Our 7U enclosure holds eight upright sleds, which share its fans, power and switches. Customers who run virtual machines and databases need a two-socket compute sled for it, served from the cold aisle.

1. Fit: the bay takes a body 595 mm long, 250.2 mm tall and 42.15 mm wide. With everything shut, nothing may stand more than 15 mm ahead of it.
2. Content: two 205 W processors, 24 memory modules of 133.35 x 31.25 mm, six 2.5-inch drives 15 mm thick, and two network cards. A power button and a USB port at the front.
3. Power: 12 V, through blades rated 60 A.
4. Cooling: the enclosure's fans draw 30 l/s at 500 Pa. Inlet air reaches 35 °C. The exhaust may be 20 K warmer. Both processors must hold full power; they slow down at a case temperature of 85 °C.
5. Seal: the bay leaves 1 mm above the sled and on one side, with a sealing land 135 to 145 mm behind the front. Air must not slip past there.
6. Docking: the rear connectors need up to 300 N over the last 3 mm, and half that to part. Two 4.8 mm guide pins, 65 and 218 mm above the lower edge, may be 2 mm off centre. One person docks the sled with under 60 N and no tools.
7. Keeper: a fixed steel bar lies 1 to 9 mm below the sled's lower edge. With the sled home, it runs from the plane of the front face to 11 mm behind it.
8. Drives are swapped from the aisle while the sled runs, without tools. Each shows two status lamps.
9. The sled opens for memory changes without tools.
10. Mass: 9 kg at most.
11. Volume is 40,000 a year. This is a middle-priced product in its class. We are a sheet-metal and electronics assembler, with no welding shop for chassis and hand work on the final line.

The designer's answer:

**Sharing out 42 mm of width**

Width decides the layout. Two drives side by side, at 18 mm pitch, take 36 mm. The tray floor, the cage wall and the lid take 1 mm each. That leaves 3.15 mm, and 2.8 mm of it becomes a channel between tray and cage for the docking lever.

In height, a drive of 69.85 mm with its rails and shelf needs a pitch of 77.2 mm. Three take 231.6 mm of the 250.2, so six drives stand three high and two wide. The strip above them holds the power button and USB port. Laying the drives on their sides would stack more of them, but 69.85 mm doesn't fit across 42.15.

Behind the drives, memory sets the height. The board's top is 6.4 mm above the sled's outer floor face, and a seated module reaches 38.75 mm. The inside of the cover is at 41.15 mm.

**Two processors, one behind the other**

Side by side, each processor would get fresh air. But two 88 mm sinks and twelve modules abreast at 9.4 mm need 289 mm, even with the 24 modules in two ranks. In line, one sink and twelve modules need 201 mm. So the processors stand in line, with six modules on each side of each.

The price is warm air at the rear sink. With 11 of the 30 l/s in the duct, the front processor heats that air by 205 / (1.15 x 1005 x 0.011) = 16 K.

**Getting air to the fins**

Each sink has a nickel-plated copper base, three flat heat pipes and thin aluminium fins with 1.2 mm gaps. A moulded shroud puts a wall on each side of both sinks, about 0.7 mm from their bases. Without it, air would take the open lanes past the memory. Baffles between the memory ranks stop 3 mm above the board, so some air still passes the modules.

Air enters through the drive carriers and through a vent band in the cover, just ahead of the seal. The backplane has windows and notches of about 2,600 mm² in all.

**Pressing the processors down**

Four springs on shoulder screws press each sink on its processor. The shoulders set the spring length at 16.5 mm, so the load doesn't depend on the fitter's hand. I estimate 900 N per processor, still to be tested. A 2.5 mm steel plate under the board takes this load off the laminate. Only 3 mm is free there, and an insulating film needs 0.25 of it.

**Docking against 300 N**

A plain push would need all 300 N. A lever up the front edge hooks behind the keeper. Its tooth bears 16.5 mm below the pivot and the hand pushes 130 mm above it. The hand also pushes the sled inwards, so it needs 300 x 16.5 / 146.5 = 34 N. With the hand only 60 mm above the pivot it would need 65 N, which is too much.

The lever's foot meets the keeper with the sled 6.7 mm out, and closing draws it home from there. Opening makes the same foot push the sled out by up to 6.7 mm.

The claw is 2 mm hardened C45 steel, because it must run in the channel and scrapes the keeper at each swap. The tooth carries 266 N. At its neck that gives 266 x 4.5 / (2 x 6.7² / 6) = 80 MPa. Its spine runs up inside a zinc lever, cast round it to give the fingers a 4 mm thick grip. A sprung blue button hooks the lever shut.

Two zinc blocks at the rear take the guide pins. Their funnels open from 5.5 to 10.5 mm, so they gather 2.5 mm to any side.

**Drives that change while running**

Each drive is screwed into a carrier of glass-filled PBT, stiff enough for rails 3 mm thick. Pressing its button frees a sprung handle. When the handle closes, its heel bears in a slot in the shelf or cage below and pushes the drive about 3 mm into its socket, to within 0.4 mm of home. Opening doesn't push the drive out again; the user pulls on the open handle. A light pipe brings two lamps forward from the backplane.

**A chassis without welding**

Tray, cover, cage, shelves, lid and bracket are stamped from 1 mm galvanised coil in progressive dies, which 40,000 a year pays for. Apart from the rear hems, the inside bend radius is one thickness. Clinched standoffs, rivets, staked pins and screws join them, so the zinc coat isn't burnt.

The drive cage keeps a fixed lid, riveted to cage and shelves. Only the cover behind it opens: press the blue catch, slide the cover back 11 mm and lift. The upper part of the tray's walls steps in by 1.1 mm, so the cover's sides lie flush with the body.

Zinc parts are die-cast and trim is moulded in flame-retardant PC-ABS; both need draft. Drives, processors, memory, connectors, heat pipes, standoffs, rivets and screws are bought.

**Order of assembly**

1. Clinch the standoffs into the tray and lay in the film.
2. Build the cage with shelves, sill and control panel, and rivet on its lid. Fit lever, button, tag and trim on the channel side. Screw the cage into the tray and stake the pins.
3. Fit the socket plates to the board, then screw down board and guide blocks.
4. Fit the backplane on its bracket, then processors, sinks, memory, network cards and management card.
5. Lay in the shroud, slide on the cover and bond the last gasket.
6. Push in the six carriers and shut their handles.

**Against the brief**

1. Fit: met. The body has the bay's sizes, and the information tag stands furthest forward, at 9.5 mm.
2. Content: met, with two processors, 24 modules, six drives, two network cards, power button and USB port.
3. Power: not shown yet. Processors, memory, drives, chipset and network chips take 410 + 96 + 54 + 15 + 18 = 593 W. With conversion losses and small loads I allow 650 W, or 54 of the 60 A. That is close for a guess, so losses and small loads must be added up before release.
4. Exhaust: 650 / (1.15 x 1005 x 0.030) = 19 K of the 20 allowed, not shown yet: it hangs on the same guess, and on the sled passing 30 l/s at 500 Pa. Its pressure loss must be worked out, and the flow is to be tested. So is the share of air that the memory gets.
   Full power at 35 °C: missed at the rear. I estimate the cases at 40 K (front) and 56 K (rear) above the inlet. The rear processor then slows down once the inlet passes 29 °C. That is the cost of the in-line layout. The rear sink must run more than 35 + 56 - 85 = 6 K cooler, with a reserve for the error in my estimates. Its fins and heat pipes must grow into the free length ahead of it, and the front sink, which has 10 K to spare, must give up fins to let more air through; both have to be worked out and tested.
5. Seal: met in both gaps, but missed along the lower edge, where a trace of air still passes. Foam 1.5 mm thick is pressed to 1 mm in the gaps. Along the top edge, the tray's foam takes 27.3 mm and the cover's 14.85 mm, which makes the full 42.15. The tray's foam ends level with the floor's face, not over it, where the bay leaves no gap. The foam on the cover's face reaches 1.5 mm past the top edge and closes the corner where the two gaps meet. Plain strips would leave that corner open, and a groove 1.1 mm deep where the tray's wall steps in. So the foam is moulded to the sheet's outline: it fills the groove and, to within 0.1 mm, the rounded bends beneath it. Along the lower edge, where the bay leaves no gap, the tray has the same groove and bend without foam. They leave 1.8 + 0.9 = 2.7 mm² open; at 500 Pa air runs at 29 m/s at most, so up to 0.08 of the 30 l/s slips past there. Foam must fill them too, flush with the edge.
6. Docking: met by calculation, with 34 N to close, 6.7 mm of travel and 2.5 mm of gather. Opening takes about 25 N before friction, which could add much to it; this must be worked out, then tested.
7. Keeper: met, with under 0.2 mm of play behind the bar. On opening, the foot at first pushes the sled up harder than out, so the top of the bay must hold it down, and the sled rubs there. This stays open: the foot must be reshaped to push more out than up, or the buyer asked whether the bay may take that load.
8. Drives: met for the swap without tools. The sockets' contact with a drive 0.4 mm short of home is to be checked against their wipe length and tested. The two light paths join at their ends, so some light may cross over; to be tested, and the pipe split if it does.
9. Opening: met for the cover and all 24 modules. The management card's holder ends 3.3 mm short of the nearest memory slot, and its pull tab points away, to the tray's wall. Pointing to the memory, the tab would lie over two modules, and the holder's two captive screws would have to be loosened first. Their heads sit 6.9 mm deep in narrow wells, which takes a screwdriver. The tab stands 8.5 mm past the holder's edge; whether fingers grip it well there is to be tried.
10. Mass: 8.1 of 9 kg as drawn, but the new sinks and the boards' small parts must still be added to that sum.
11. Volume and trade: met, with no welded sheet. Cost: not costed; the middle price must be shown before release.

I haven't drawn the new sinks or the lower edge's foam into the model below yet, and I won't release it without them.

design.py (build123d, millimetres) builds the pieces and their assembly, and ends with product, the parts list, where each made piece names the folder of its shop programs. Its other words: bodies: what moves as one, the first standing still; joins: how the copies of a body hold; joints: a tree, each at 0 in the pose drawn; after: joints that move first; holds_by: the pair that keeps a setting, or hand, or load; stops: copies that meet at the end of a range; followers: pushed along until they touch; springs: their two ends; cables: drawn only; order: each copy with the way it comes from, and how far; show: about six seconds of the product at work; stands: false if it is held, hung or bolted down; mounted: what a wall, door or bench holds; comes_out: pulls right out; part_of: the larger machine; limbs: a latch, tab or flap that bends as part of its piece; yearly: how many are made in a year; spec: the ratings, loads, sizes and flows of such a product; tools: tool points with their payload. Part 1 of 2:

FILE: design.py
"""Two-socket compute sled for a 7U modular enclosure.

Pieces are drawn as the sled lies on the bench: X runs back from the front face, Y up the
front face and Z from the tray's floor to the cover. UPRIGHT stands it in its bay.
"""
from math import cos, radians, sin, tan

from build123d import *


# Body
LENGTH, HEIGHT, THICK = 595, 250.2, 42.15
SHEET, BEND_R, HEM_R, HEM_LEG = 1, 1, 0.8, 6
INNER = THICK - SHEET
SEAM, WALL_TOP, JOGGLE = 27.3, 40.4, 1.1
LIP, LOW_END, HIGH_END = (30, 241), 577, 590
LID_END, COVER_START = 94, 94.3
RECESS = 0.3
DRAFT, CAST_DRAFT, TIGHT = 0.5, 1.5, 0.1
M3, M3_CLEAR, SINK_D, CLINCH_D = 3, 3.2, 4.6, 4.2

# Drive cage
CHANNEL = (SHEET, 3.8)
SHELF_PITCH = 77.2
SHELF_Y = [5 + i * SHELF_PITCH for i in range(4)]
BAY, BAY_Z = SHELF_PITCH - SHEET, (13.6, 31.6)
BAYS = [(y + SHEET / 2, z) for y in SHELF_Y[2::-1] for z in BAY_Z]
CAGE_TOP, CAGE_MID = SHELF_Y[3] + SHEET / 2, sum(BAY_Z) / 2
FLANGE, FLANGE_START, RIVET_D, RIVET_HEAD = 9.5, 6.2, 2, 3.4
END_RIVETS = [(x, y) for x in (10.6, 47.8, 76.5) for y in (9.7, 231)]
SHELF_RIVET_X, SHELF_RIVET_UP = (16.4, 51.6, 83), 6
SHELF_RIVETS = [(x, y + SHELF_RIVET_UP) for x in SHELF_RIVET_X for y in SHELF_Y[1:3]]
SHELF_TABS, TAB_W = (24, 76), 8
GUIDE, GUIDES_UP, GUIDES_DOWN = (10, 3, 1.2), (26, 66), (44, 84)  # bridges under the carriers' grooves
HEEL_SLOT, HEEL_W = (2.1, 7), 6
SHELF_PEG = (100, 104)  # hooks the backplane's bracket
LID_RECESSES = [((44.8, 89.4), (24, 223), 2), ((19, 33.7), (100, 153.5), 1.5)]
LID_HOLES = [(55.3, 55.2), (55.3, 195.5)]
LID_LOCKS = [(29.6, SHELF_Y[0]), (86.4, SHELF_Y[0]), (23, SHELF_Y[3]), (86.4, SHELF_Y[3]),
             *[(x, y) for x in (6.4, 73) for y in SHELF_Y[1:3]]]
LID_SCREWS = [(35, 33.5), (80, 33.5)]
SILL_LUG = ((3, 5.5), (CAGE_MID - 2, CAGE_MID + 2))

# Cover
VENT, VENT_PITCH, VENT_COUNT, VENT_MID = (3.6, 4.2), (5.4, 5.3), (3, 35), (128.2, 123.6)
COVER_RECESSES = [((569, 572), (41, 240), 1), ((152.5, 168.5), (9, 28.5), 2), ((545, 548), (5, 25.5), 1)]
LABEL, FILM_T = ((197, 567), (36, 241.5)), 0.25
GASKET_X, GASKET_T = (136.5, 143), 1.5
CATCH_WINDOW, CATCH_RIVETS = ((152, 167.4), (222, 242)), [(126.6, 226.5), (126.6, 238.2)]
CATCH_T, CATCH_ROOT, CATCH_SWING, NOSE_Z = 1.6, 131, 5, 38
CATCH_TAB, CATCH_STOP, TAB_END = (162.2, 168.2), (152, 160.7), 243.5  # tabs of the tray's upper wall
COVER_PINS, COVER_PIN_Z, COVER_TRAVEL = (128, 300, 555), 34, 11
SHROUD_X, SHROUD_LUG, SHROUD_Z, SHROUD_T = (186, 213), (194, 204), (39, 40.8), 2.3
DUCT_HALF, RIB_X, BAFFLE_X, BAFFLE_GAP = 45.7, 206, 333, 3

# Lever, its button, tag and light, in the channel beside the cage
PIVOT, LEVER_SWING, CLAW_DROP = (5, 10), 45, 7.5
CLAW_Z, LEVER_Z, CLAW_BACK, PIN_D, STUB_D = (1.3, 3.3), (0.3, 4.3), 5.2, 4, 3
STOP_ARM, SPRING_ARM, CLAW_GAP, SPINE, STAKE_D = 15, 20.5, 24, 120, 4
BUTTON_PIVOT, BUTTON_SWING, BUTTON_Z, BUTTON_HOOK = (15, 145.5), 10, (1.2, 3.6), 4.5
BUTTON_SEAT, BUTTON_STOP, BUTTON_SPRING_Y, SLIM_SPRING = (4, 13), (5, 168), 163, (0.3, 2.6)
LEVER_ANCHOR = (PIVOT[0] + SPRING_ARM, 56)
TAG_Y, TAG_TRAVEL, TAG_PEG, TAG_END, BEZEL_Y = (197, 218), 50, 8, 66, 174
DETENT_ROOT, DETENT_X, DETENT_SWING = 52, 63, 6
BEZEL_PEGS, LIGHT_PEGS = [(30, 180), (72, 180)], [(6, 226.5), (14, 229.5)]

# Control panel
PANEL_DEPTH, PANEL_WALL = 17, 1.5
PANEL_LUG = ((15, PANEL_DEPTH), (19, 26))
PANEL_BOARD_Y, PANEL_BOARD_T, PANEL_SCREWS = CAGE_TOP + 2, 1, [(26, CAGE_MID), (42, CAGE_MID)]
PANEL_HEADER, PORT_LED_X, STATUS_LED = (10, 43), 10, (2.9, 21.5)
POWER_KEY, KEY_W, KEY_TRAVEL = (244.3, 5.9), 7.2, 1
STEM_D, STEM_X = 3, 1.1  # the switch's stem, on which the button sits
USB_A, USB_MICRO, PORT_LIGHT = (244.3, 21.2), (241.4, 35.8), (246.1, 35.3)

# Drive carrier: Y from the bay's floor, Z from the bay's middle
DRIVE = (100.45, 69.85, 15)  # SFF-8201, 2.5 inch
FACE, BODY_X, SHIELD_T, PLENUM = -2, (4.5, 10), 0.4, 2.4
DRIVE_X = (BODY_X[1] + PLENUM, BODY_X[1] + PLENUM + DRIVE[0])
DRIVE_Y = ((BAY - DRIVE[1]) / 2, (BAY + DRIVE[1]) / 2)
DRIVE_HOLES = [(DRIVE_X[1] - x, 3 - DRIVE[2] / 2) for x in (14, 90.6)]
CARRIER_HALF, BODY_HALF, RAIL_HALF, TUNNEL_HALF, CHEEK = 8.6, 7.8, 7.2, 6.5, 1.5
RAIL_PLAY, GROOVE, GROOVE_START, SCREW_SEAT, DRIVE_THREAD = 0.2, 1.5, 16, 1.2, 4
HANDLE_PIVOT, HANDLE_SWING, HANDLE_Y, EYE, HEEL_POCKET = (2, 7.5), 40, (1.5, 54.6), 2.35, 9
HANDLE_WINDOW, HANDLE_BARS, FACE_BACK = ((15.8, 49.5), (-5.6, 5.6)), (27.2, 38), -0.6
FACE_PEGS = [(y, z) for y in (13.2, 52.8) for z in (-5.2, 5.2)]
ROCKER_PIVOT, ROCKER_SWING, ROCKER_Y, ROCKER_MID = (7, 52.5), 18, (56.5, 68.8), 62.6
LENS_Y, LENS_Z, PIPE_Y, PIPE_Z = (71.2, 72.8), 3.6, (73.1, 74.3), (2.8, 6.35)
HEX, HEX_PITCH, SHIELD_PEG = 3.8, 4.5, 10.2
LANCE_Y, LANCE_W, LANCE_L = ROCKER_MID + 2, 6, PLENUM - SHIELD_T / 2  # props the shield on the drive, behind the button
PLUG_AT, PLUG_DEPTH = (33.3, -4.2), 5  # SFF-8639 plug
COIL_R, COIL_WIRE, COIL_TURNS, COIL_LEGS = 1.3, 0.4, 6.5, (7, 4.3)

# Backplane
BACKPLANE_X, BACKPLANE_T, STANDOFF = 116.5, 2, 4
BRACKET_POSTS = (11, 85, 162.2, 239)
BACKPLANE_SCREWS = [(y, z) for y in BRACKET_POSTS for z in (9.4, 27)]
FEED_OUT, RIBBON_OUT = (28, 26), (205, 26)  # cable headers on its rear face
BRACKET_X = BACKPLANE_X + BACKPLANE_T + STANDOFF - SHEET
BRACKET_SCREWS, FINGER_Z, CABLE_GAP = [(102, 33.5), (113, 33.5)], 39.9, (13, 22)

# System board
BOARD_X, BOARD_T = 124, 2.4
BOARD_TOP = STANDOFF + BOARD_T
CPU_Y, CPU_X, BANK_X = 142.6, (270, 432), (252, 414)
CPUS = [(x, CPU_Y) for x in CPU_X]
DIMM, DIMM_PITCH, DIMM_FIRST, DIMM_SEAT, LATCH_NOSE = (133.35, 31.25, 1.4), 9.4, 51.2, 1.1, 16  # JEDEC MO-309
DIMMS = [(x, CPU_Y + side * (DIMM_FIRST + i * DIMM_PITCH)) for x in BANK_X for side in (1, -1) for i in range(6)]
CPU, SOCKET, CPU_CAVITY, CPU_TOP = (76, 56.5), (80, 60), (28, 17), 8
SINK, SINK_T, PLATE, BOLSTER_T, BACKPLATE_T = (110, 88), 4, (110, 82), 1.5, 2.5
SINK_SCREWS, SINK_CLIPS = [(-48, -35), (0, -35), (0, 35), (48, 35)], [(-48, 35), (48, -35)]
SHOULDER, SINK_SPRING, COLLAR, COLLAR_HOLE, FRAME_T = 27, (1.8, 9.5), 1.3, 6, 1.6
PIPE, PIPE_GROOVE, PIPES_Y = (106, 8.3, 2), (8.5, 2.1), (-14, 0, 14)  # heat pipes
FIN_T, FIN_PITCH, FIN_H, LOCK_W = 0.3, 1.5, 21.5, 6
MAIN_FINS, SIDE_FINS = (108, 37, (-30, -17, 17, 30)), (33, 11, (-6, 6))  # length, count, lock rows
CHIPSET, CHIPSET_PINS, CHIP_H = (153, 123), [(12, 18), (-22, -18)], 2.5
CHIPSET_LENGTH = 54
CHIPSET_FINS = [(-22, 0), (22, 0), (22, 2), *[(i * 4.6 + y, z) for i in range(3, -4, -1) for y, z in ((0.8, 2), (0.55, 12), (-0.55, 12), (-0.8, 2))], (-22, 2)]
GUIDE_X, GUIDE_Y, GUIDE_SCREWS, SPACER = 560, (218, 65), [(7, -17), (7, 17)], 20
MEZZ_X, MEZZ_Z, CARD_T, MEZZ_CHIP_H = 497, BOARD_TOP + SPACER, 1.6, 3.3
MEZZ_SCREWS, MEZZ_PINS, MEZZ_CHIP, MEZZ_PLUG = [(7, 22), (25, -44), (90, 0)], [(62, 4), (39, -21)], (50.5, -8.5), (36, 19)
FABRIC_X, FABRIC_Y = 81, (-16, 16)
CARD_AT, CARD_SEAT, HOLDER_Z = (357, 35), 9, (37.3, 38.9)
HOLDER_SCREWS = [(-29, -10), (25, -10)]
FEED_IN, RIBBON_IN, PANEL_IN = (146, 36), (142, 58), (136, 230)  # cable headers
POWER_AT, BLADE_PITCH = (540, 17), 6.3
BOARD_SCREWS = [(130, 22), (131, 70), (141, 240), (333, 70), (333, 161), (333, 236.4), (500, 140), (578, 150)]
SPACERS = [*[(MEZZ_X + x, g + y) for g in GUIDE_Y for x, y in MEZZ_SCREWS[:2]],
           *[(CARD_AT[0] + x, CARD_AT[1] + y) for x, y in HOLDER_SCREWS]]
WING_SCREWS = [(GUIDE_X + x, g + y) for g in GUIDE_Y for x, y in GUIDE_SCREWS]
MOUNTS = BOARD_SCREWS + SPACERS + WING_SCREWS

TOP, SIDE, END = Plane.XY, Plane.ZX, Plane.YZ  # sketches in (X, Y), (Z, X) and (Y, Z)
ADD, CUT, KEEP = Mode.ADD, Mode.SUBTRACT, Mode.INTERSECT
UPRIGHT = Pos(0, 0, CLAW_DROP) * Location(Plane.YZ)


def about(middle, size):
    return middle - size / 2, middle + size / 2


def rect(u, v):
    return [(u[0], v[0]), (u[1], v[0]), (u[1], v[1]), (u[0], v[1])]


def centred(at, *size):
    return rect(about(at[0], size[0]), about(at[1], size[1]))


def swapped(points):
    return [(v, u) for u, v in points]


def turned(point, angle, centre):
    c, s = cos(radians(angle)), sin(radians(angle))
    return centre[0] + point[0] * c - point[1] * s, centre[1] + point[0] * s + point[1] * c


def pad(sketch, span, draft, mode):
    """Extrudes a sketch from span[0] to span[1]; draft narrows it on the way."""
    depth, solids = span[1] - span[0], []
    for face in sketch.faces():
        foot = Plane(face if depth > 0 else -face)
        solid = Solid.extrude(face, foot.z_dir * abs(depth))
        sides = [f for f in solid.faces() if abs(f.normal_at().dot(foot.z_dir)) < 0.5]
        solids.append(solid.draft(sides, foot, draft) if draft else solid)
    add(solids, mode=mode)


def prism(outlines, span, plane=TOP, r=0, draft=0, mode=ADD):
    """One outline or several, extruded. A corner (u, v, radius) has a radius of its own."""
    faces = []
    for outline in outlines if isinstance(outlines[0], list) else [outlines]:
        with BuildSketch(plane.offset(span[0])) as s:
            Polygon(*[p[:2] for p in outline], align=None)
            for radius in {(*p, r)[2] for p in outline} - {0}:
                fillet([s.vertices().sort_by_distance(p[:2])[0] for p in outline if (*p, r)[2] == radius], radius)
        faces += s.sketch.faces()
    pad(Sketch(faces), span, draft, mode)


def rounds(points, d, span, plane=TOP, draft=0, mode=ADD):
    with BuildSketch(plane.offset(span[0])) as s, Locations(*points):
        Circle(d / 2)
    pad(s.sketch, span, draft, mode)


def block(x, y, z, r=0, draft=0, mode=ADD):
    prism(rect(x, y), z, r=r, draft=draft, mode=mode)


def parted(outline, span, parting, plane=TOP, r=0, draft=DRAFT):
    """A moulded section, drafted both ways from the parting plane."""
    for end in span:
        prism(outline, (parting, end), plane, r, draft)


def fold(path, span, plane, t=SHEET):
    """Sheet bent to a radius of one thickness, given by the middle line of its section."""
    ways, outline = [(Vector(b) - Vector(a)).normalized() for a, b in zip(path, path[1:])], []
    for side in (1, -1):
        for point, a, b in list(zip(path, ways[:1] + ways, ways + ways[-1:]))[::side]:
            corner = Vector(point) + (a + b).cross(Vector(0, 0, side * t / 2)) / (1 + a.dot(b))
            outline.append((corner.X, corner.Y, 0 if a == b else 2 * t if a.cross(b).Z * side > 0 else t))
    prism(outline, span, plane)


def hem(z, way):
    """The rear lip, folded back on itself toward +Z or -Z."""
    r = HEM_R + SHEET / 2
    x = LENGTH - r - SHEET / 2
    with BuildSketch(SIDE.offset(LIP[0])) as s:
        with BuildLine():
            Line((z, HIGH_END), (z, x))
            ThreePointArc((z, x), (z + way * r, x + r), (z + way * 2 * r, x))
            Line((z + way * 2 * r, x), (z + way * 2 * r, LENGTH - HEM_LEG))
        trace(line_width=SHEET)
    pad(s.sketch, LIP, 0, ADD)


def recess(x, y, r):
    """A shallow emboss, pressed into the sheet on the cover's side."""
    x, y = [(a - RECESS, b + RECESS) for a, b in (x, y)]
    block(x, y, (INNER, INNER - RECESS), r + RECESS, 45)
    block(x, y, (THICK, THICK - RECESS), r + RECESS, 45, CUT)


def countersinks(points, d, head, face, way, plane):
    rounds(points, d, (face, face + way * SHEET), plane, mode=CUT)
    rounds(points, head, (face, face + way * (head - d) / 2), plane, 45, CUT)


def collars(points, face, way, plane, t=SHEET, rise=1):
    """Extruded holes, tapped M3, that rise from a face."""
    rounds(points, M3 + t, (face, face + way * rise), plane)
    rounds(points, M3, (face - way * t, face + way * rise), plane, mode=CUT)


def bridges(places, y, way):
    """Guides for the carriers' grooves, on the face of the shelf at y that looks that way."""
    length, width, rise = GUIDE
    for face, mode in ((y + way * SHEET / 2, ADD), (y - way * SHEET / 2, CUT)):
        ramps = [[(x - length / 2, face), (x + length / 2, face), (x + length / 2 - rise, face + way * rise),
                  (x - length / 2 + rise, face + way * rise)] for x in places]
        for z in BAY_Z:
            prism(ramps, about(z, width), mode=mode)


def heel_slots(y):
    prism([rect(about(z, HEEL_W + 0.8), HEEL_SLOT) for z in BAY_Z], about(y, SHEET), SIDE, 0.5, mode=CUT)


def lid_section(span):
    z, low, high = THICK - SHEET / 2, SHEET / 2, HEIGHT - SHEET / 2
    fold([(low, SEAM), (low, z), (high, z), (high, SEAM)], span, END)


WALLS = [(0, 1), (HEIGHT, -1)]  # outer face, way inward
STOP_PIN = turned((STOP_ARM, CLAW_BACK + PIN_D / 2), LEVER_SWING, PIVOT)
CHANNEL_PINS = [PIVOT, STOP_PIN, LEVER_ANCHOR, BUTTON_PIVOT]
HEXES = [(15 + row * HEX_PITCH * cos(radians(30)), (i - (2 - row % 2) / 2) * HEX_PITCH) for row in range(10) for i in range(3 - row % 2)]


# ---- Chassis

def make_tray():
    half, step = SHEET / 2, SHEET / 2 + JOGGLE
    wall = [(step, WALL_TOP), (step, SEAM - 0.5), (half, SEAM - 2.9), (half, half)]
    stop = NOSE_Z - (CATCH_STOP[1] - CATCH_ROOT) * tan(radians(CATCH_SWING)) - half
    with BuildPart() as p:
        fold(wall + [(HEIGHT - y, z) for y, z in wall[::-1]], (0, HIGH_END), END)
        hem(half, 1)
        block((LOW_END, LENGTH), (-1, LIP[0]), (0, THICK), mode=CUT)
        block((-1, PANEL_DEPTH), (CAGE_TOP, HEIGHT), (0, THICK), mode=CUT)
        prism([(-1, PIVOT[1] - 1), (0, PIVOT[1] - 1), (3.5, 5), (CLAW_GAP, 5, 1), (CLAW_GAP, -1), (-1, -1)], (0, THICK), mode=CUT)
        slots = [[(THICK, x + COVER_TRAVEL - 3), (COVER_PIN_Z + 1.7, x + COVER_TRAVEL - 3, 1), (COVER_PIN_Z + 1.7, x - 1.5, 1.4),
                  (COVER_PIN_Z - 1.7, x - 1.5, 1.4), (COVER_PIN_Z - 1.7, x + COVER_TRAVEL + 1.5, 1.4), (THICK, x + COVER_TRAVEL + 1.5)]
                 for x in COVER_PINS]
        prism(slots + [rect((SHROUD_Z[0], THICK), (SHROUD_LUG[0] - 0.1, SHROUD_LUG[1] + 0.1))], (0, HEIGHT), SIDE, mode=CUT)
        for (x0, x1), z in ((CATCH_STOP, stop), (CATCH_TAB, WALL_TOP)):
            prism(rect((z - 3, THICK), (x0 - 1.5, x1 + 1.5)), (TAB_END, HEIGHT), SIDE, mode=CUT)
            fold([(HEIGHT - step, z - 3.5), (HEIGHT - step, z), (TAB_END, z)], (x0, x1), END)
        for face, way in WALLS:
            collars(swapped(LID_SCREWS), face + way * (JOGGLE + SHEET), way, SIDE)
            countersinks(swapped(BRACKET_SCREWS), M3_CLEAR, SINK_D, face + way * JOGGLE, way, SIDE)
        prism([centred((BRACKET_X + SHEET / 2, y), SHEET + 0.2, TAB_W + 0.2) for y in BRACKET_POSTS], (0, SHEET), mode=CUT)
        rounds(MOUNTS, CLINCH_D, (0, SHEET), mode=CUT)
        countersinks(CHANNEL_PINS, STUB_D + 0.1, STAKE_D, 0, 1, TOP)
    return p.part


def make_cover():
    with BuildPart() as p:
        lid_section((COVER_START, HIGH_END))
        hem(THICK - SHEET / 2, -1)
        block((LOW_END, LENGTH), (-1, LIP[0]), (0, THICK), mode=CUT)
        for x, y, r in COVER_RECESSES:
            recess(x, y, r)
        thumb = [rect(about(x, 1.6), (12.4, 25.2)) for x in (157.5, 163.5)]
        prism([rect(*CATCH_WINDOW), rect((548, 569), (28.5, 32.5)), rect((567.5, 570.5), (11, 18.4)), *thumb], (SEAM, THICK), r=0.7, mode=CUT)
        countersinks(CATCH_RIVETS, RIVET_D + 0.1, RIVET_HEAD, THICK, -1, TOP)
        rounds([(COVER_PIN_Z, x) for x in COVER_PINS], STUB_D, (0, HEIGHT), SIDE, mode=CUT)
        with BuildSketch(TOP.offset(THICK)), Locations(VENT_MID), GridLocations(*VENT_PITCH, *VENT_COUNT):
            RectangleRounded(*VENT, 0.5)
        extrude(amount=-SHEET, mode=CUT)
    return p.part


def make_cage():
    low, high, wall, side = SHELF_Y[0], SHELF_Y[3], CHANNEL[1] + SHEET / 2, INNER - SHEET / 2
    bend = side - BEND_R - SHEET / 2
    with BuildPart() as p:
        fold([(low + FLANGE, side), (low, side), (low, wall), (high, wall), (high, side), (high - FLANGE, side)], (0, LID_END), END)
        block((-1, FLANGE_START), (0, HEIGHT), (bend - 0.6, THICK), mode=CUT)
        for y in (low, high):
            block((0, FLANGE_START - 1.2), about(y, SHEET), (bend - 1, INNER - 0.1))
        block((-1, 3), (0, 7.5), (0, 7), mode=CUT)  # room for the lever's foot
        bridges(GUIDES_UP, low, 1)
        bridges(GUIDES_DOWN, high, -1)
        heel_slots(low)
        prism(rect(SILL_LUG[1], SILL_LUG[0]), about(low, SHEET), SIDE, mode=CUT)
        prism(rect(PANEL_LUG[1], PANEL_LUG[0]), about(high, SHEET), SIDE, mode=CUT)
        rounds(swapped(PANEL_SCREWS), CLINCH_D, about(high, SHEET), SIDE, mode=CUT)
        rounds(END_RIVETS, RIVET_D + 0.1, about(side, SHEET), mode=CUT)
        countersinks(CHANNEL_PINS, STUB_D + 0.1, STAKE_D, wall + SHEET / 2, -1, TOP)
        rounds(BEZEL_PEGS + LIGHT_PEGS, STUB_D + 0.1, about(wall, SHEET), mode=CUT)
        prism([centred((x, y), TAB_W + 0.2, SHEET + 0.2) for x in SHELF_TABS for y in SHELF_Y[1:3]], about(wall, SHEET), mode=CUT)
    return p.part

def make_shelf():
    root, edge, (p0, p1), top = CHANNEL[1] + SHEET, INNER - 3.2, SHELF_PEG, FINGER_Z + SHEET
    with BuildPart() as p:
        block((0, LID_END), about(0, SHEET), (root, edge))
        block((0, FLANGE_START - 1.2), about(0, SHEET), (edge, INNER - 0.1))
        prism([rect((CHANNEL[1], root), about(x, TAB_W)) for x in SHELF_TABS], about(0, SHEET), SIDE)
        prism([(30, LID_END), (30, p1, 2), (top, p1, 0.5), (top, p0, 0.5), (edge, p0), (edge, LID_END)], about(0, SHEET), SIDE)
        for span, face in (((11, 40), INNER), ((46, 88), INNER - RECESS)):
            fold([(0, edge), (0, face - SHEET / 2), (FLANGE + 1, face - SHEET / 2)], span, END)
        rounds([(x, SHELF_RIVET_UP) for x in SHELF_RIVET_X], RIVET_D + 0.1, (edge, THICK), mode=CUT)
        bridges(GUIDES_UP, 0, 1)
        bridges(GUIDES_DOWN, 0, -1)
        heel_slots(0)
    return p.part


def rivet_face(x, y):
    (x0, x1), (y0, y1), _ = LID_RECESSES[0]
    return THICK - RECESS * (x0 < x < x1 and y0 < y < y1)

def make_cage_lid():
    with BuildPart() as p:
        lid_section((0, LID_END))
        block((-1, PANEL_DEPTH), (CAGE_TOP, HEIGHT), (0, THICK), mode=CUT)
        for x, y, r in LID_RECESSES:
            recess(x, y, r)
        rounds(LID_HOLES, 5.5, (SEAM, THICK), mode=CUT)
        locks = [centred((x + dx, y + dy), 2.2, 1.1) for x, y in LID_LOCKS for dx in (-2, 2) for dy in (-1.3, 1.3)]
        prism(locks, (INNER - RECESS, THICK), r=0.5, mode=CUT)
        for at in END_RIVETS + SHELF_RIVETS:
            countersinks([at], RIVET_D + 0.1, RIVET_HEAD, rivet_face(*at), -1, TOP)
        for face, way in WALLS:
            countersinks(swapped(LID_SCREWS), M3_CLEAR, SINK_D, face, way, SIDE)
    return p.part


def make_backplane_bracket():
    x, end, z = BRACKET_X + SHEET / 2, JOGGLE + SHEET * 1.5, FINGER_Z + SHEET / 2
    edge = z - BEND_R - SHEET / 2
    with BuildPart() as p:
        block(about(x, SHEET), (end + 1.5, HEIGHT - end - 1.5), (SHEET, edge))
        prism([rect(about(y, TAB_W), (0, SHEET)) for y in BRACKET_POSTS], about(x, SHEET), END)
        fold([(97, end), (x, end), (x, HEIGHT - end), (97, HEIGHT - end)], (28, edge), TOP)
        for y in SHELF_Y[1:3]:
            fold([(edge - 1, x), (z, x), (z, 104)], about(y, 11), SIDE)
            prism([(104, y - 5.5), (100, y - 5.5, 3), (96, y, 1), (100, y + 5.5, 3), (104, y + 5.5)], about(z, SHEET))
            block((SHELF_PEG[0] - 0.1, SHELF_PEG[1] + 0.4), about(y, SHEET + 0.6), about(z, SHEET), mode=CUT)
        fold([(edge - 1, x), (z, x), (z, 139)], about(125, 12), SIDE)  # keeps the signal cable down
        prism([*[rect((y + 11.5, y + 72), (5.5, 34)) for y in SHELF_Y[:3]], rect((244, HEIGHT), CABLE_GAP)], about(x, SHEET), END, 2, mode=CUT)
        rounds(BACKPLANE_SCREWS, CLINCH_D, about(x, SHEET), END, mode=CUT)
        for face, way in WALLS:
            collars(swapped(BRACKET_SCREWS), face + way * (JOGGLE + 2 * SHEET), way, SIDE)
    return p.part


def make_cover_catch():
    (x0, x1), (y0, y1) = CATCH_WINDOW
    nose, under = CATCH_TAB[0] - 0.4, INNER - CATCH_T
    with BuildPart() as p:
        block((CATCH_RIVETS[0][0] - 4, x1 - 2), (y0 + 0.5, y1), (under, INNER), 1)
        rounds(CATCH_RIVETS, RIVET_D + 0.1, (under, INNER), mode=CUT)
        block((x0 + 0.5, x1 - 2), (y0 + 3, y1 - 2), (INNER, THICK), 5.5)
        prism([(NOSE_Z, nose - 4), (under - 0.3, nose - 4), (INNER - 0.25, nose - 1.2), (INNER - 0.25, nose), (NOSE_Z, nose)], (y1, y1 + 4.6), SIDE)
        block((nose - 4, nose), (y1 - 6, y1), (NOSE_Z, under))
    return p.part


def make_service_label():
    with BuildPart() as p:
        block(*LABEL, (0, FILM_T), 2)
    return p.part


def make_cover_gasket():
    """Fills the cover's bends and reaches past the top edge, over the corner gasket."""
    low, top, edge, bend = THICK - 1.5, THICK + GASKET_T, HEIGHT + GASKET_T, BEND_R + SHEET
    with BuildPart() as p:
        prism([(0, low), (0, top), (edge, top), (edge, THICK), (HEIGHT, THICK), (HEIGHT, low)], GASKET_X, END)
        prism([(0, SEAM), (0, THICK, bend), (HEIGHT, THICK, bend), (HEIGHT, SEAM)], GASKET_X, END, mode=CUT)
    return p.part


def make_corner_gasket():
    with BuildPart() as p:
        block(GASKET_X, (0, THICK - SEAM), (0, GASKET_T))
    return p.part


def make_tray_gasket():
    """Drawn from within the tray's sheet, which is then cut away, so it fills the bend and the step."""
    half, step, edge = SHEET / 2, SHEET / 2 + JOGGLE, HEIGHT + GASKET_T
    within = [(1.5, 0), (1.5, half), (half, 1.5), (half, SEAM - 2.9), (step, SEAM - 0.5), (step, SEAM)]
    with BuildPart() as p:
        prism([*[(HEIGHT - y, z) for y, z in within], (edge, SEAM), (edge, 0)], GASKET_X, END)
        add(make_tray(), mode=CUT)
    return p.part


def wall_notch(edge):
    """Lets board and film pass the tabs of the tray's upper wall."""
    front, rear = CATCH_STOP[0] - 2, CATCH_TAB[1] + 2
    return [(rear, edge), (rear, TAB_END - 1), (front, TAB_END - 1), (front, edge)]


def make_film():
    with BuildPart() as p:
        prism([(BOARD_X, 8), (575, 8), (575, 93), (586, 93), (586, 247), *wall_notch(247), (BOARD_X, 247)], (0, FILM_T), r=2)
        prism([centred(at, PLATE[0] + 2, PLATE[1] + 2) for at in CPUS], (0, FILM_T), r=3, mode=CUT)
        rounds(MOUNTS, 6, (0, FILM_T), mode=CUT)
    return p.part


def make_air_shroud():
    """Two walls duct the air through both sinks, and baffles meter the rest past the memory."""
    under, rear, (low, high) = SHROUD_Z[0], CPU_X[1] + SINK[0] / 2, about(CPU_Y, 2 * DUCT_HALF)
    near, far = CARD_AT[1] + 4, HEIGHT - 2.4
    with BuildPart() as p:
        block(SHROUD_X, (2.4, far), SHROUD_Z, 1)
        block(SHROUD_LUG, (1.2, HEIGHT - 1.2), (under, WALL_TOP))
        block(about(BAFFLE_X, 12), (near, far), SHROUD_Z, 1)
        walls = [rect((SHROUD_X[0], rear), about(y, SHROUD_T)) for y in (low, high)]
        prism(walls, SHROUD_Z)
        prism([*walls, rect(about(RIB_X, SHROUD_T), (3, 41))], (under, BOARD_TOP), draft=DRAFT)
        prism([rect(about(BAFFLE_X, SHROUD_T), y) for y in ((near, low + 0.5), (high - 0.5, far))], (under, BOARD_TOP + BAFFLE_GAP), draft=DRAFT)
    return p.part


# ---- Lever and front trim

def make_claw():
    """Its spine runs up inside the lever, which is cast round it, and carries the hand's force."""
    tip = -PIVOT[1] - CLAW_DROP
    with BuildPart() as p:
        prism([(-11.5, -7), (7.5, -7, 3), (7.5, -12, 4), (5.8, tip), (9.3, tip), (16, -10, 4), (25, -2, 4), (25, CLAW_BACK),
               (1.5, CLAW_BACK, 2), (-3.5, SPINE), (-11.5, SPINE)], CLAW_Z, r=1)
        rounds([(0, 0)], PIN_D + 0.2, CLAW_Z, mode=CUT)
        rounds([(SPRING_ARM, 0.8), *[(-8, y) for y in range(15, SPINE, 25)]], 2.5, CLAW_Z, mode=CUT)
    return p.part


def make_lever():
    mid, stop, hook = sum(CLAW_Z) / 2, -PIVOT[0], BUTTON_HOOK + 0.3 - PIVOT[0]
    with BuildPart() as p:
        parted([(-13, -9), (-6, -9), (-6, 124), (stop, 125), (stop, 129), (-6, 130), (-6, 143), (-8, 143), (-13, 139)], LEVER_Z, mid, draft=1)
        parted([(-7, 131), (hook + 3.4, 131), (hook + 3.4, 133.5), (hook + 0.9, 136), (hook, 136), (hook, 134.3), (-7, 134.3)], CLAW_Z, mid, draft=1)
        add(make_claw(), mode=CUT)
    return p.part


def make_lever_button():
    (x, y), back, seat, (s0, s1), hook = BUTTON_PIVOT, BUTTON_STOP[0], BUTTON_SEAT[0], about(BUTTON_SPRING_Y, SLIM_SPRING[1] + 0.6), BUTTON_HOOK
    face = [(-8, 154, 0.8), (-7.3, 162.25, 40), (-8, 170.5, 0.8), (-5, 170.5)]
    with BuildPart() as p:
        prism([*face, BUTTON_STOP, (back, s1), (seat, s1), (seat, s0), (back, s0), (back, 158), (x + 4, y + 4), (x + 4, y + 1.5), (x + 9, y + 1.5),
               (x + 9, y - 2), (x + 3, y - 4), (x - 3.6, y - 4), (x - 3.6, y + 1.5), (hook, y + 1.5), (hook, y - 0.7), (hook - 1.3, y - 0.7), (0, y + 2.5), (0, 154)], BUTTON_Z)
        prism([*face, (-5, 154)], (0.6, BUTTON_Z[0]))
        rounds([BUTTON_PIVOT], PIN_D + 0.2, BUTTON_Z, mode=CUT)
    return p.part


def detent(y):
    return [(DETENT_X - 1.5, y), (DETENT_X - 0.5, y - 1), (DETENT_X + 0.5, y - 1), (DETENT_X + 1.5, y)]


def make_side_bezel():
    (x, y), seat, (s0, s1) = BUTTON_PIVOT, BUTTON_SEAT[1], about(BUTTON_SPRING_Y, SLIM_SPRING[1] + 0.2)
    stop, groove = turned((BUTTON_STOP[0] - x, BUTTON_STOP[1] - y), -BUTTON_SWING, BUTTON_PIVOT)[0], (2.2, CHANNEL[1])
    with BuildPart() as p:
        prism([(0, BEZEL_Y), (stop, BEZEL_Y), (stop, s1 + 2), (seat - 1, s1), (seat, s1), (seat, s0), (seat - 2.5, s0), (x + 6, y + 6), (x + 6, y + 1.5),
               (30, y + 1.5), (30, BEZEL_Y), (80, BEZEL_Y), (80, 219.8), (0, 219.8)], CHANNEL)
        block((-1, 0), (BEZEL_Y, TAG_Y[0] - 1.2), (SHEET, CHANNEL[1]))
        prism([rect((-1, 81), (TAG_Y[0] - 0.2, TAG_Y[1] + 0.2)), detent(TAG_Y[0] - 0.2)], groove, mode=CUT)
        rounds([(TAG_PEG, sum(TAG_Y) / 2)], STUB_D, groove)
        rounds(BEZEL_PEGS, STUB_D, (CHANNEL[1], CHANNEL[1] + SHEET))
    return p.part


def make_information_tag():
    (y0, y1), z = TAG_Y, (2.4, 3.6)
    with BuildPart() as p:
        prism([rect((-2, TAG_END), TAG_Y), detent(y0)], z)
        block((DETENT_ROOT, TAG_END + 1), (y0 + 1.5, y0 + 3.3), z, 0.8, mode=CUT)
        prism([(-9.5, y0 + 1.5, 1), (-1.2, y0 - 1, 0.5), (-1.2, y1 + 1.5, 0.5), (-9.5, y1 - 1, 1)], (1, z[1]))
        prism([centred((x, (y0 + y1) / 2), 1.2, 15) for x in (-7, -4.5)], (z[1], z[1] - 0.4), r=0.5, mode=CUT)
        block((TAG_PEG - STUB_D / 2, TAG_PEG + TAG_TRAVEL + STUB_D / 2), about((y0 + y1) / 2, STUB_D + 0.4), z, 1.4, mode=CUT)
    return p.part


def make_status_light():
    top = CAGE_TOP - 0.2
    with BuildPart() as p:
        prism([(-1.5, 220), (6, 220), (18, 226), (23, 233), (23, top + 0.7), (20, top + 0.7), (20, top), (-1.5, top)], CHANNEL)
        block((-1.5, -0.1), (220, top), (0.3, SHEET))
        rounds(LIGHT_PEGS, STUB_D, (CHANNEL[1], CHANNEL[1] + SHEET))
    return p.part


def make_sill():
    top, (lug_x, lug_z) = SHELF_Y[0] - SHEET / 2, [(a + 0.05, b - 0.05) for a, b in SILL_LUG]
    with BuildPart() as p:
        prism([(0, 5), (top, 5), (top, INNER - 0.2), (SHEET + 1, INNER - 0.2), (SHEET, INNER - 1.2), (SHEET, SEAM - 0.2), (0, SEAM - 0.2)], (0, 2.2), END)
        prism([centred((2.7, z), 1.6, 2.2) for z in (10, 16.5, 28.7, 35.2)], (0, 2.2), END, mode=CUT)
        block((2, lug_x[0] + 1), (2, top), lug_z)
        block(lug_x, (2, top + SHEET), lug_z)
    return p.part


# ---- Control panel

def make_control_panel():
    floor = PANEL_BOARD_Y - 0.1
    with BuildPart() as p:
        prism(rect((CAGE_TOP, HEIGHT), (0, THICK)), (PANEL_DEPTH, 0), END, 0.6, DRAFT)
        prism(rect((floor, HEIGHT - 1.3), (1.3, THICK - 1.3)), (PANEL_DEPTH, PANEL_WALL), END, 0.4, DRAFT, CUT)
        block(PANEL_LUG[0], (CAGE_TOP - SHEET, CAGE_TOP + 1), PANEL_LUG[1])
        face = (0, PANEL_WALL)
        prism([centred(POWER_KEY, KEY_W + 0.4, KEY_W + 0.4), centred(USB_A, 6.5, 14.2)], face, END, 0.6, mode=CUT)
        prism(centred(USB_MICRO, 3.1, 8.4), face, END, 1.3, mode=CUT)
        prism(centred(PORT_LIGHT, 1.7, 1.7), face, END, mode=CUT)
        rounds([(241.4 + i * 2, 29.9) for i in range(4)], 1, face, END, mode=CUT)
    return p.part


def make_power_button():
    with BuildPart() as p:
        prism(centred((0, 0), KEY_W, KEY_W), (-0.2, PANEL_WALL), END, 0.5)
        prism(centred((0, 0), KEY_W, KEY_W + 1.2), (PANEL_WALL, 2.6), END, 0.5)
        rounds([(0, 0)], 5, (-0.2, 0), END, 45, CUT)
        rounds([(0, 0)], STEM_D - TIGHT, (STEM_X, 2.6), END, mode=CUT)
    return p.part


def make_port_light():
    drop, (x0, x1) = PANEL_BOARD_Y + PANEL_BOARD_T + 1.3 - PORT_LIGHT[0], about(PORT_LED_X, 1.6)
    with BuildPart() as p:
        prism([(0, -0.8), (x0, -0.8), (x0, drop), (x1, drop), (x1, -0.8), (x0, 0.8), (2.5, 0.8), (2.5, 1.4), (PANEL_WALL, 1.4), (PANEL_WALL, 0.8), (0, 0.8)], about(0, 1.6))
    return p.part


def make_panel_board():
    with BuildPart() as p:
        prism(rect((1.6, THICK - 1.6), (2, 48)), (0, PANEL_BOARD_T), r=1)
        rounds(swapped(PANEL_SCREWS), M3_CLEAR, (0, PANEL_BOARD_T), mode=CUT)
    return p.part


# ---- Drive carrier

def make_carrier_frame():
    low, high, (x0, x1), (px, py) = RAIL_PLAY, BAY - RAIL_PLAY, BODY_X, HANDLE_PIVOT
    with BuildPart() as p:
        parted(rect(BODY_X, (low, high)), about(0, 2 * BODY_HALF), 0)
        for y in ((low, DRIVE_Y[0]), (DRIVE_Y[1], high)):
            parted(rect((x0, DRIVE_X[1]), y), about(0, 2 * RAIL_HALF), 0)
        parted([(FACE, 55), (0, 55), (0, 57), (x0 + 1, 57), (x0 + 1, 75.5), (FACE, 75.5)], about(0, 2 * CARRIER_HALF), 0)
        parted([(x0 + 1, py - 0.6), (x0, py - 0.6), (px + 0.8, py - EYE), (px - EYE, py - EYE, 2.2), (px - EYE, py + EYE, 2.2),
                (px + 1.5, py + EYE), (px + 1.5, 12), (x0 + 1, 12)], about(0, 2 * (CARRIER_HALF - CHEEK - 0.2)), 0)
        prism(rect((12, DRIVE_Y[1]), about(0, 2 * TUNNEL_HALF)), (x1, 0), END, draft=DRAFT, mode=CUT)
        prism(rect((ROCKER_Y[0], ROCKER_Y[1] + 1.2), about(0, 12.8)), (FACE, 0), END, mode=CUT)
        prism([centred((sum(LENS_Y) / 2, z), 1.8, 2.4) for z in (-LENS_Z, LENS_Z)], (FACE, 0), END, mode=CUT)
        prism(rect(about(0, HEEL_W + 0.8), (-1, HEEL_POCKET)), (0, py + 2.5), SIDE, draft=DRAFT, mode=CUT)
        block((7.2, DRIVE_X[1] + 1), (DRIVE_Y[1] - 1, PIPE_Y[1] + 0.1), (BODY_HALF, PIPE_Z[0] - 0.15), draft=DRAFT, mode=CUT)
        seats = [rect((-BODY_HALF, 0), about(x, 7)) for x, _ in DRIVE_HOLES]
        for face, way in ((0, 1), (BAY, -1)):
            prism(rect(about(0, GUIDE[1] + 0.4), (GROOVE_START, DRIVE_X[1] + 1)), (face, face + way * GROOVE), SIDE, mode=CUT)
            prism(seats, (face, face + way * SCREW_SEAT), SIDE, mode=CUT)
        rounds(swapped(DRIVE_HOLES), M3_CLEAR, (0, BAY), SIDE, mode=CUT)
        rounds([HANDLE_PIVOT], 2.2, about(0, 2 * CARRIER_HALF), mode=CUT)
        rounds([ROCKER_PIVOT], 2, about(0, 2 * CARRIER_HALF), mode=CUT)
        rounds([(SHIELD_PEG, 0)], 2, (x1 - 0.5, x1 + 1), END)
        prism(rect((70.8, 74.4), about(0, 14.4)), (FACE, FACE + 0.2), END, mode=CUT)
    return p.part


def make_handle(drilled=True):
    (px, py), (y0, y1), back, parting = HANDLE_PIVOT, HANDLE_Y, BODY_X[0], 2.5
    knee = py - (back - px) * tan(radians(HANDLE_SWING / 2))
    foot = back - (knee - y0) * tan(radians(HANDLE_SWING))
    across, bar = about(0, 2 * CARRIER_HALF - CHEEK), py - EYE - 0.3
    with BuildPart() as p:
        for z in across:
            parted(rect((y0 - 1, y1), about(z, CHEEK)), (FACE, back), parting, END, draft=1)
        block((FACE_BACK, parting), (y0, bar), across)
        block((FACE_BACK, px - COIL_R - COIL_WIRE / 2), (py + 3.5, HANDLE_WINDOW[0][0] - 0.3), across)
        for y in HANDLE_BARS:
            block((1, 3.8), about(y, 1.2), across)
        prism([rect((49.7, 51.8), across)], (parting, FACE_BACK), END, draft=1)
        prism([(FACE, y1 + 1), (back, y1 + 1), (back, knee), (foot, y0), (FACE + 1.4, y0), (FACE, y0 + 1.4)], about(0, 20), mode=KEEP)
        prism([(parting, 49.7), (4.3, 49.7), (4.3, 51.4), (3.1, 52.9), (parting, 52.9)], about(0, 6.4))
        prism([rect((51, y1 - 0.2), z) for z in ((across[0], -3.4), (3.4, across[1]))], (FACE_BACK, 0.35), END)
        prism([(FACE_BACK, y0), (1.5, y0), (parting, 0.5), (parting, -0.9), (3.6, -0.9), (4.8, 0.8), (4.8, 3), (3, bar), (FACE_BACK, bar)], about(0, HEEL_W))
        rounds(FACE_PEGS, 1.6, (FACE_BACK, 1), END, mode=CUT)
        if drilled:
            rounds([HANDLE_PIVOT], 2, about(0, 20), mode=CUT)
    return p.part

def make_handle_face():
    with BuildPart() as p:
        prism(rect((2.6, HANDLE_Y[1] - 0.1), about(0, 2 * (CARRIER_HALF - CHEEK))), (FACE + 0.2, FACE_BACK), END)
        rounds(FACE_PEGS, 1.4, (FACE_BACK, 0.3), END)
        prism(rect(*HANDLE_WINDOW), (FACE, FACE_BACK), END, 0.4, mode=CUT)
        prism([(4.4, -5.2), (12.8, -5.2), (14.3, -3.7), (14.3, 5.2), (4.4, 5.2)], (FACE, FACE + 0.35), END, mode=CUT)
    return p.part


def make_carrier_button():
    (px, py), (y0, y1), back, hook = ROCKER_PIVOT, ROCKER_Y, FACE + 1.6, 2.4
    a, peg = radians(ROCKER_SWING), 2.4
    tip = px + (BODY_X[1] - px - (ROCKER_MID + peg / 2 - py) * sin(a)) / cos(a)  # the peg ends the stroke on the shield
    with BuildPart() as p:
        parted([(FACE, y0), (FACE, y1), (back, y1), (back, y0 + 1.6), (hook, y0 + 1.6), (px + 2.1, py + 1.5), (px + 2.1, py - 2.1, 2), (px - 2.1, py - 2.1, 2),
                (px - 2.1, py + 1.6), (hook, py + 1.6), (hook, py - 0.4), (hook - 0.7, py - 0.4), (0.5, py + 1.5), (0.5, y0)], about(0, 12.4), 0)
        rounds([(ROCKER_MID, 0)], peg, (back - 0.2, tip), END)
        rounds([(ROCKER_MID, 0)], 6.2, (FACE + 0.1, FACE - 0.3), END)
        rounds([(ROCKER_MID, 0)], 4.4, (FACE - 0.3, FACE + 0.2), END, 20, CUT)
        rounds([ROCKER_PIVOT], 2.2, about(0, 14), mode=CUT)
    return p.part

def make_light_pipe():
    (z0, z1), end, (l0, l1) = PIPE_Z, BACKPLANE_X - 1.5, about(LENS_Z, 2.2)
    with BuildPart() as p:
        prism([(FACE, LENS_Y[0]), (8, LENS_Y[0]), (9.9, PIPE_Y[0]), (end, PIPE_Y[0]), (end, PIPE_Y[1]), (9, PIPE_Y[1]), (7.5, LENS_Y[1]), (FACE, LENS_Y[1])], about(0, 14))
        prism([(-l1, FACE), (-l1, 0.5), (z0, 7.5), (z0, end), (z1, end), (z1, 3), (l1, 0.5), (l1, FACE), (l0, FACE), (l0, 0.5), (3, 5), (-l0, 0.1), (-l0, FACE)], (0, BAY), SIDE, mode=KEEP)
        prism(rect(about((z0 + z1) / 2, 1), (11, end - 3)), (0, BAY), SIDE, mode=CUT)
    return p.part


def make_carrier_shield():
    x, (low, high) = BODY_X[1] + SHIELD_T / 2, about(BAY / 2, DRIVE[1] - 2 * SHIELD_T)
    with BuildPart() as p:
        fold([(DRIVE_X[0], low), (x, low), (x, high), (DRIVE_X[0], high)], about(0, DRIVE[2]), TOP, SHIELD_T)
        with BuildSketch(END.offset(BODY_X[1])):
            with Locations(*HEXES):
                RegularPolygon(HEX / 2, 6, major_radius=False)
            with Locations((SHIELD_PEG, 0)):
                Circle(1.05)
            with Locations((LANCE_Y + LANCE_L / 2, 0)):
                Rectangle(LANCE_L, LANCE_W)
        extrude(amount=SHIELD_T, mode=CUT)
        block((BODY_X[1], DRIVE_X[0]), about(LANCE_Y, SHIELD_T), about(0, LANCE_W))
    return p.part


def make_handle_spring():
    half = COIL_TURNS * (COIL_WIRE + 0.02) / 2
    with BuildPart() as p:
        rounds([(0, 0)], 2 * COIL_R + COIL_WIRE - 0.02, about(0, 2 * half + COIL_WIRE + 0.02))
        rounds([(0, 0)], 2 * COIL_R - COIL_WIRE - 0.02, about(0, 4 * half), mode=CUT)
        for side, leg in zip((-1, 1), COIL_LEGS):
            rounds([(side * half, side * COIL_R)], COIL_WIRE, (0, leg), SIDE)
    return p.part


# ---- Coil springs and pins

def coil(wire, outer, length):
    with BuildPart() as p:
        rounds([(0, 0)], outer, (0, length))
        rounds([(0, 0)], outer - 2 * wire, (0, length), mode=CUT)
    return p.part


LEVER_SPRING = (*SLIM_SPRING, LEVER_ANCHOR[1] - PIN_D / 2 - PIVOT[1] - CLAW_BACK)
BUTTON_SPRING = (*SLIM_SPRING, BUTTON_SEAT[1] - BUTTON_SEAT[0])
CARRIER_SPRING = (0.35, 4, BODY_X[1] - FACE - 1.6)
LOAD_SPRING = (*SINK_SPRING, BOLSTER_T + SHOULDER - CPU_TOP - SINK_T)


def make_lever_spring():
    return coil(*LEVER_SPRING)


def make_button_spring():
    return coil(*BUTTON_SPRING)


def make_carrier_spring():
    return coil(*CARRIER_SPRING)


def make_load_spring():
    return coil(*LOAD_SPRING)


def make_pivot_pin():
    top, head = CHANNEL[1] + SHEET, (STAKE_D - STUB_D) / 2
    with BuildPart() as p:
        rounds([(0, 0)], STUB_D, (0, top))
        rounds([(0, 0)], PIN_D, CHANNEL)
        for staked in ((0, head), (top, top - head)):
            rounds([(0, 0)], STAKE_D, staked, draft=45)
    return p.part


# ---- Boards

def board(outline, t, holes):
    with BuildPart() as p:
        prism(outline, (0, t), r=1)
        for d, points in holes.items():
            rounds(points, d, (0, t), mode=CUT)
    return p.part


def at_cpus(points):
    return [(cx + x, cy + y) for cx, cy in CPUS for x, y in points]


def make_system_board():
    rear = GUIDE_X + 14
    outline = [(BOARD_X, 3), (196, 3), (196, 16), (468, 16), (468, 3), (rear, 3), (rear, 93), (586, 93), (586, 190), (rear, 190), (rear, 247),
               *wall_notch(247), (BOARD_X, 247)]
    pins = [(CHIPSET[0] + x, CHIPSET[1] + y) for x, y in CHIPSET_PINS]
    return board(outline, BOARD_T, {M3_CLEAR: MOUNTS + pins, COLLAR_HOLE: at_cpus(SINK_SCREWS + SINK_CLIPS)})


def make_backplane():
    spans = [(y + 13, y + 69) for y in SHELF_Y[:3]]
    notches = [c for a, b in spans[::-1] for c in ((b, 38.5), (b, 32), (a, 32), (a, 38.5))]
    with BuildPart() as p:
        add(board([(6, 3), (244, 3), (244, 38.5), *notches, (6, 38.5)], BACKPLANE_T, {M3_CLEAR: BACKPLANE_SCREWS}))
        prism([rect(span, (14, 23)) for span in spans], (0, BACKPLANE_T), r=2, mode=CUT)
    return p.part


def make_mezzanine_card():
    return board([(0, -51), (32, -51), (32, -31), (96, -31), (96, 28), (0, 28)], CARD_T, {M3_CLEAR: MEZZ_SCREWS + MEZZ_PINS})


def make_management_card():
    top = HOLDER_Z[0] - CARD_SEAT
    return board([(-20, 0), (20, 0), (20, 8), (48, 8), (48, top), (-48, top), (-48, 8), (-20, 8)], CARD_T, {})


# ---- Processor sinks

def socket_plate(t):
    block(about(0, PLATE[0]), about(0, PLATE[1]), (0, t), 3)


def make_backplate():
    with BuildPart() as p:
        socket_plate(BACKPLATE_T)
        prism(centred((0, 0), CPU_CAVITY[0] + 2, CPU_CAVITY[1] + 2), (0, BACKPLATE_T), r=2, mode=CUT)  # room for the capacitors
        collars(SINK_SCREWS + SINK_CLIPS, BACKPLATE_T, 1, TOP, BACKPLATE_T, COLLAR)
    return p.part


def make_socket_film():  # keeps the backplate off the board's vias
    with BuildPart() as p:
        socket_plate(FILM_T)
        prism(centred((0, 0), CPU_CAVITY[0] + 1, CPU_CAVITY[1] + 1), (0, FILM_T), r=2, mode=CUT)
        rounds(SINK_SCREWS + SINK_CLIPS, COLLAR_HOLE, (0, FILM_T), mode=CUT)
    return p.part


def make_bolster_plate():
    with BuildPart() as p:
        socket_plate(BOLSTER_T)
        prism(centred((0, 0), SOCKET[0] + 1, SOCKET[1] + 1), (0, BOLSTER_T), r=1, mode=CUT)
        rounds(SINK_SCREWS + SINK_CLIPS, M3_CLEAR, (0, BOLSTER_T), mode=CUT)
    return p.part


def make_sink_base():
    with BuildPart() as p:
        prism(centred((0, 0), *SINK), (0, SINK_T), r=2)
        rounds(SINK_SCREWS + SINK_CLIPS, 5, (0, SINK_T), mode=CUT)
        prism([centred((0, y), SINK[0], PIPE_GROOVE[0]) for y in PIPES_Y], (SINK_T - PIPE_GROOVE[1], SINK_T), mode=CUT)
    return p.part


def fin_stack(length, count, locks):
    """Zipped plates across Y, flanged all along the foot and at each lock row on top."""
    width = (count - 1) * FIN_PITCH + FIN_T
    with BuildPart() as p:
        prism([centred((0, (i - (count - 1) / 2) * FIN_PITCH), length, FIN_T) for i in range(count)], (0, FIN_H))
        prism(centred((0, 0), length, width), (0, FIN_T))
        prism([centred((x, 0), LOCK_W, width) for x in locks], (FIN_H - FIN_T, FIN_H))
    return p.part


def make_main_fins():
    return fin_stack(*MAIN_FINS)


def make_side_fins():
    return fin_stack(*SIDE_FINS)


def make_processor_carrier():
    with BuildPart() as p:
        socket_plate(-FRAME_T)
        prism(centred((0, 0), CPU[0] - 5.6, CPU[1] - 5.6), (0, -FRAME_T), r=2, mode=CUT)
        rounds(SINK_SCREWS, 5, (0, -FRAME_T), mode=CUT)
        prism([centred(at, 3.4, 2.6) for at in SINK_CLIPS], (0, -FRAME_T), mode=CUT)
    return p.part


def make_sink_clip():
    barb = -SINK_T - FRAME_T - 0.2
    leg = [(0.5, 0.6), (0.5, 1.6), (barb, 1.6), (barb, 2.2), (barb - 1.6, 1.5), (barb - 1.6, 0.6)]
    with BuildPart() as p:
        parted(rect((0, 3), about(0, 8.4)), about(0, 8.4), 0, SIDE, 0.6)
        prism([[(z, side * x) for z, x in leg] for side in (1, -1)], about(0, 2.2), SIDE)
    return p.part


# ---- Small sinks, guide block and card holder

def make_chipset_sink():
    with BuildPart() as p:
        prism(CHIPSET_FINS, about(0, CHIPSET_LENGTH), END)
        rounds(CHIPSET_PINS, M3_CLEAR, (0, 2), mode=CUT)
    return p.part


def make_mezzanine_sink():
    studs = [(14.5 + 5 * i, 25.5 - 5 * j) for i in range(15) for j in range(13)]
    studs = [(x, y) for x, y in studs if (y > -28 or x < 30) and not (x < 58 and y > 10) and not (x > 79 and abs(y) < 8)
             and all(max(abs(x - u), abs(y - v)) > 4.5 for u, v in MEZZ_PINS)]
    with BuildPart() as p:
        prism([(12, -37), (32, -37), (32, -28), (87, -28), (87, -6), (82, -6), (82, 6), (87, 6), (87, 28), (12, 28)], (0, 2), r=1, draft=CAST_DRAFT)
        prism([centred(at, 2.6, 2.6) for at in studs], (2, 8), draft=3)
        rounds(MEZZ_PINS, M3_CLEAR, (0, 2), mode=CUT)
    return p.part
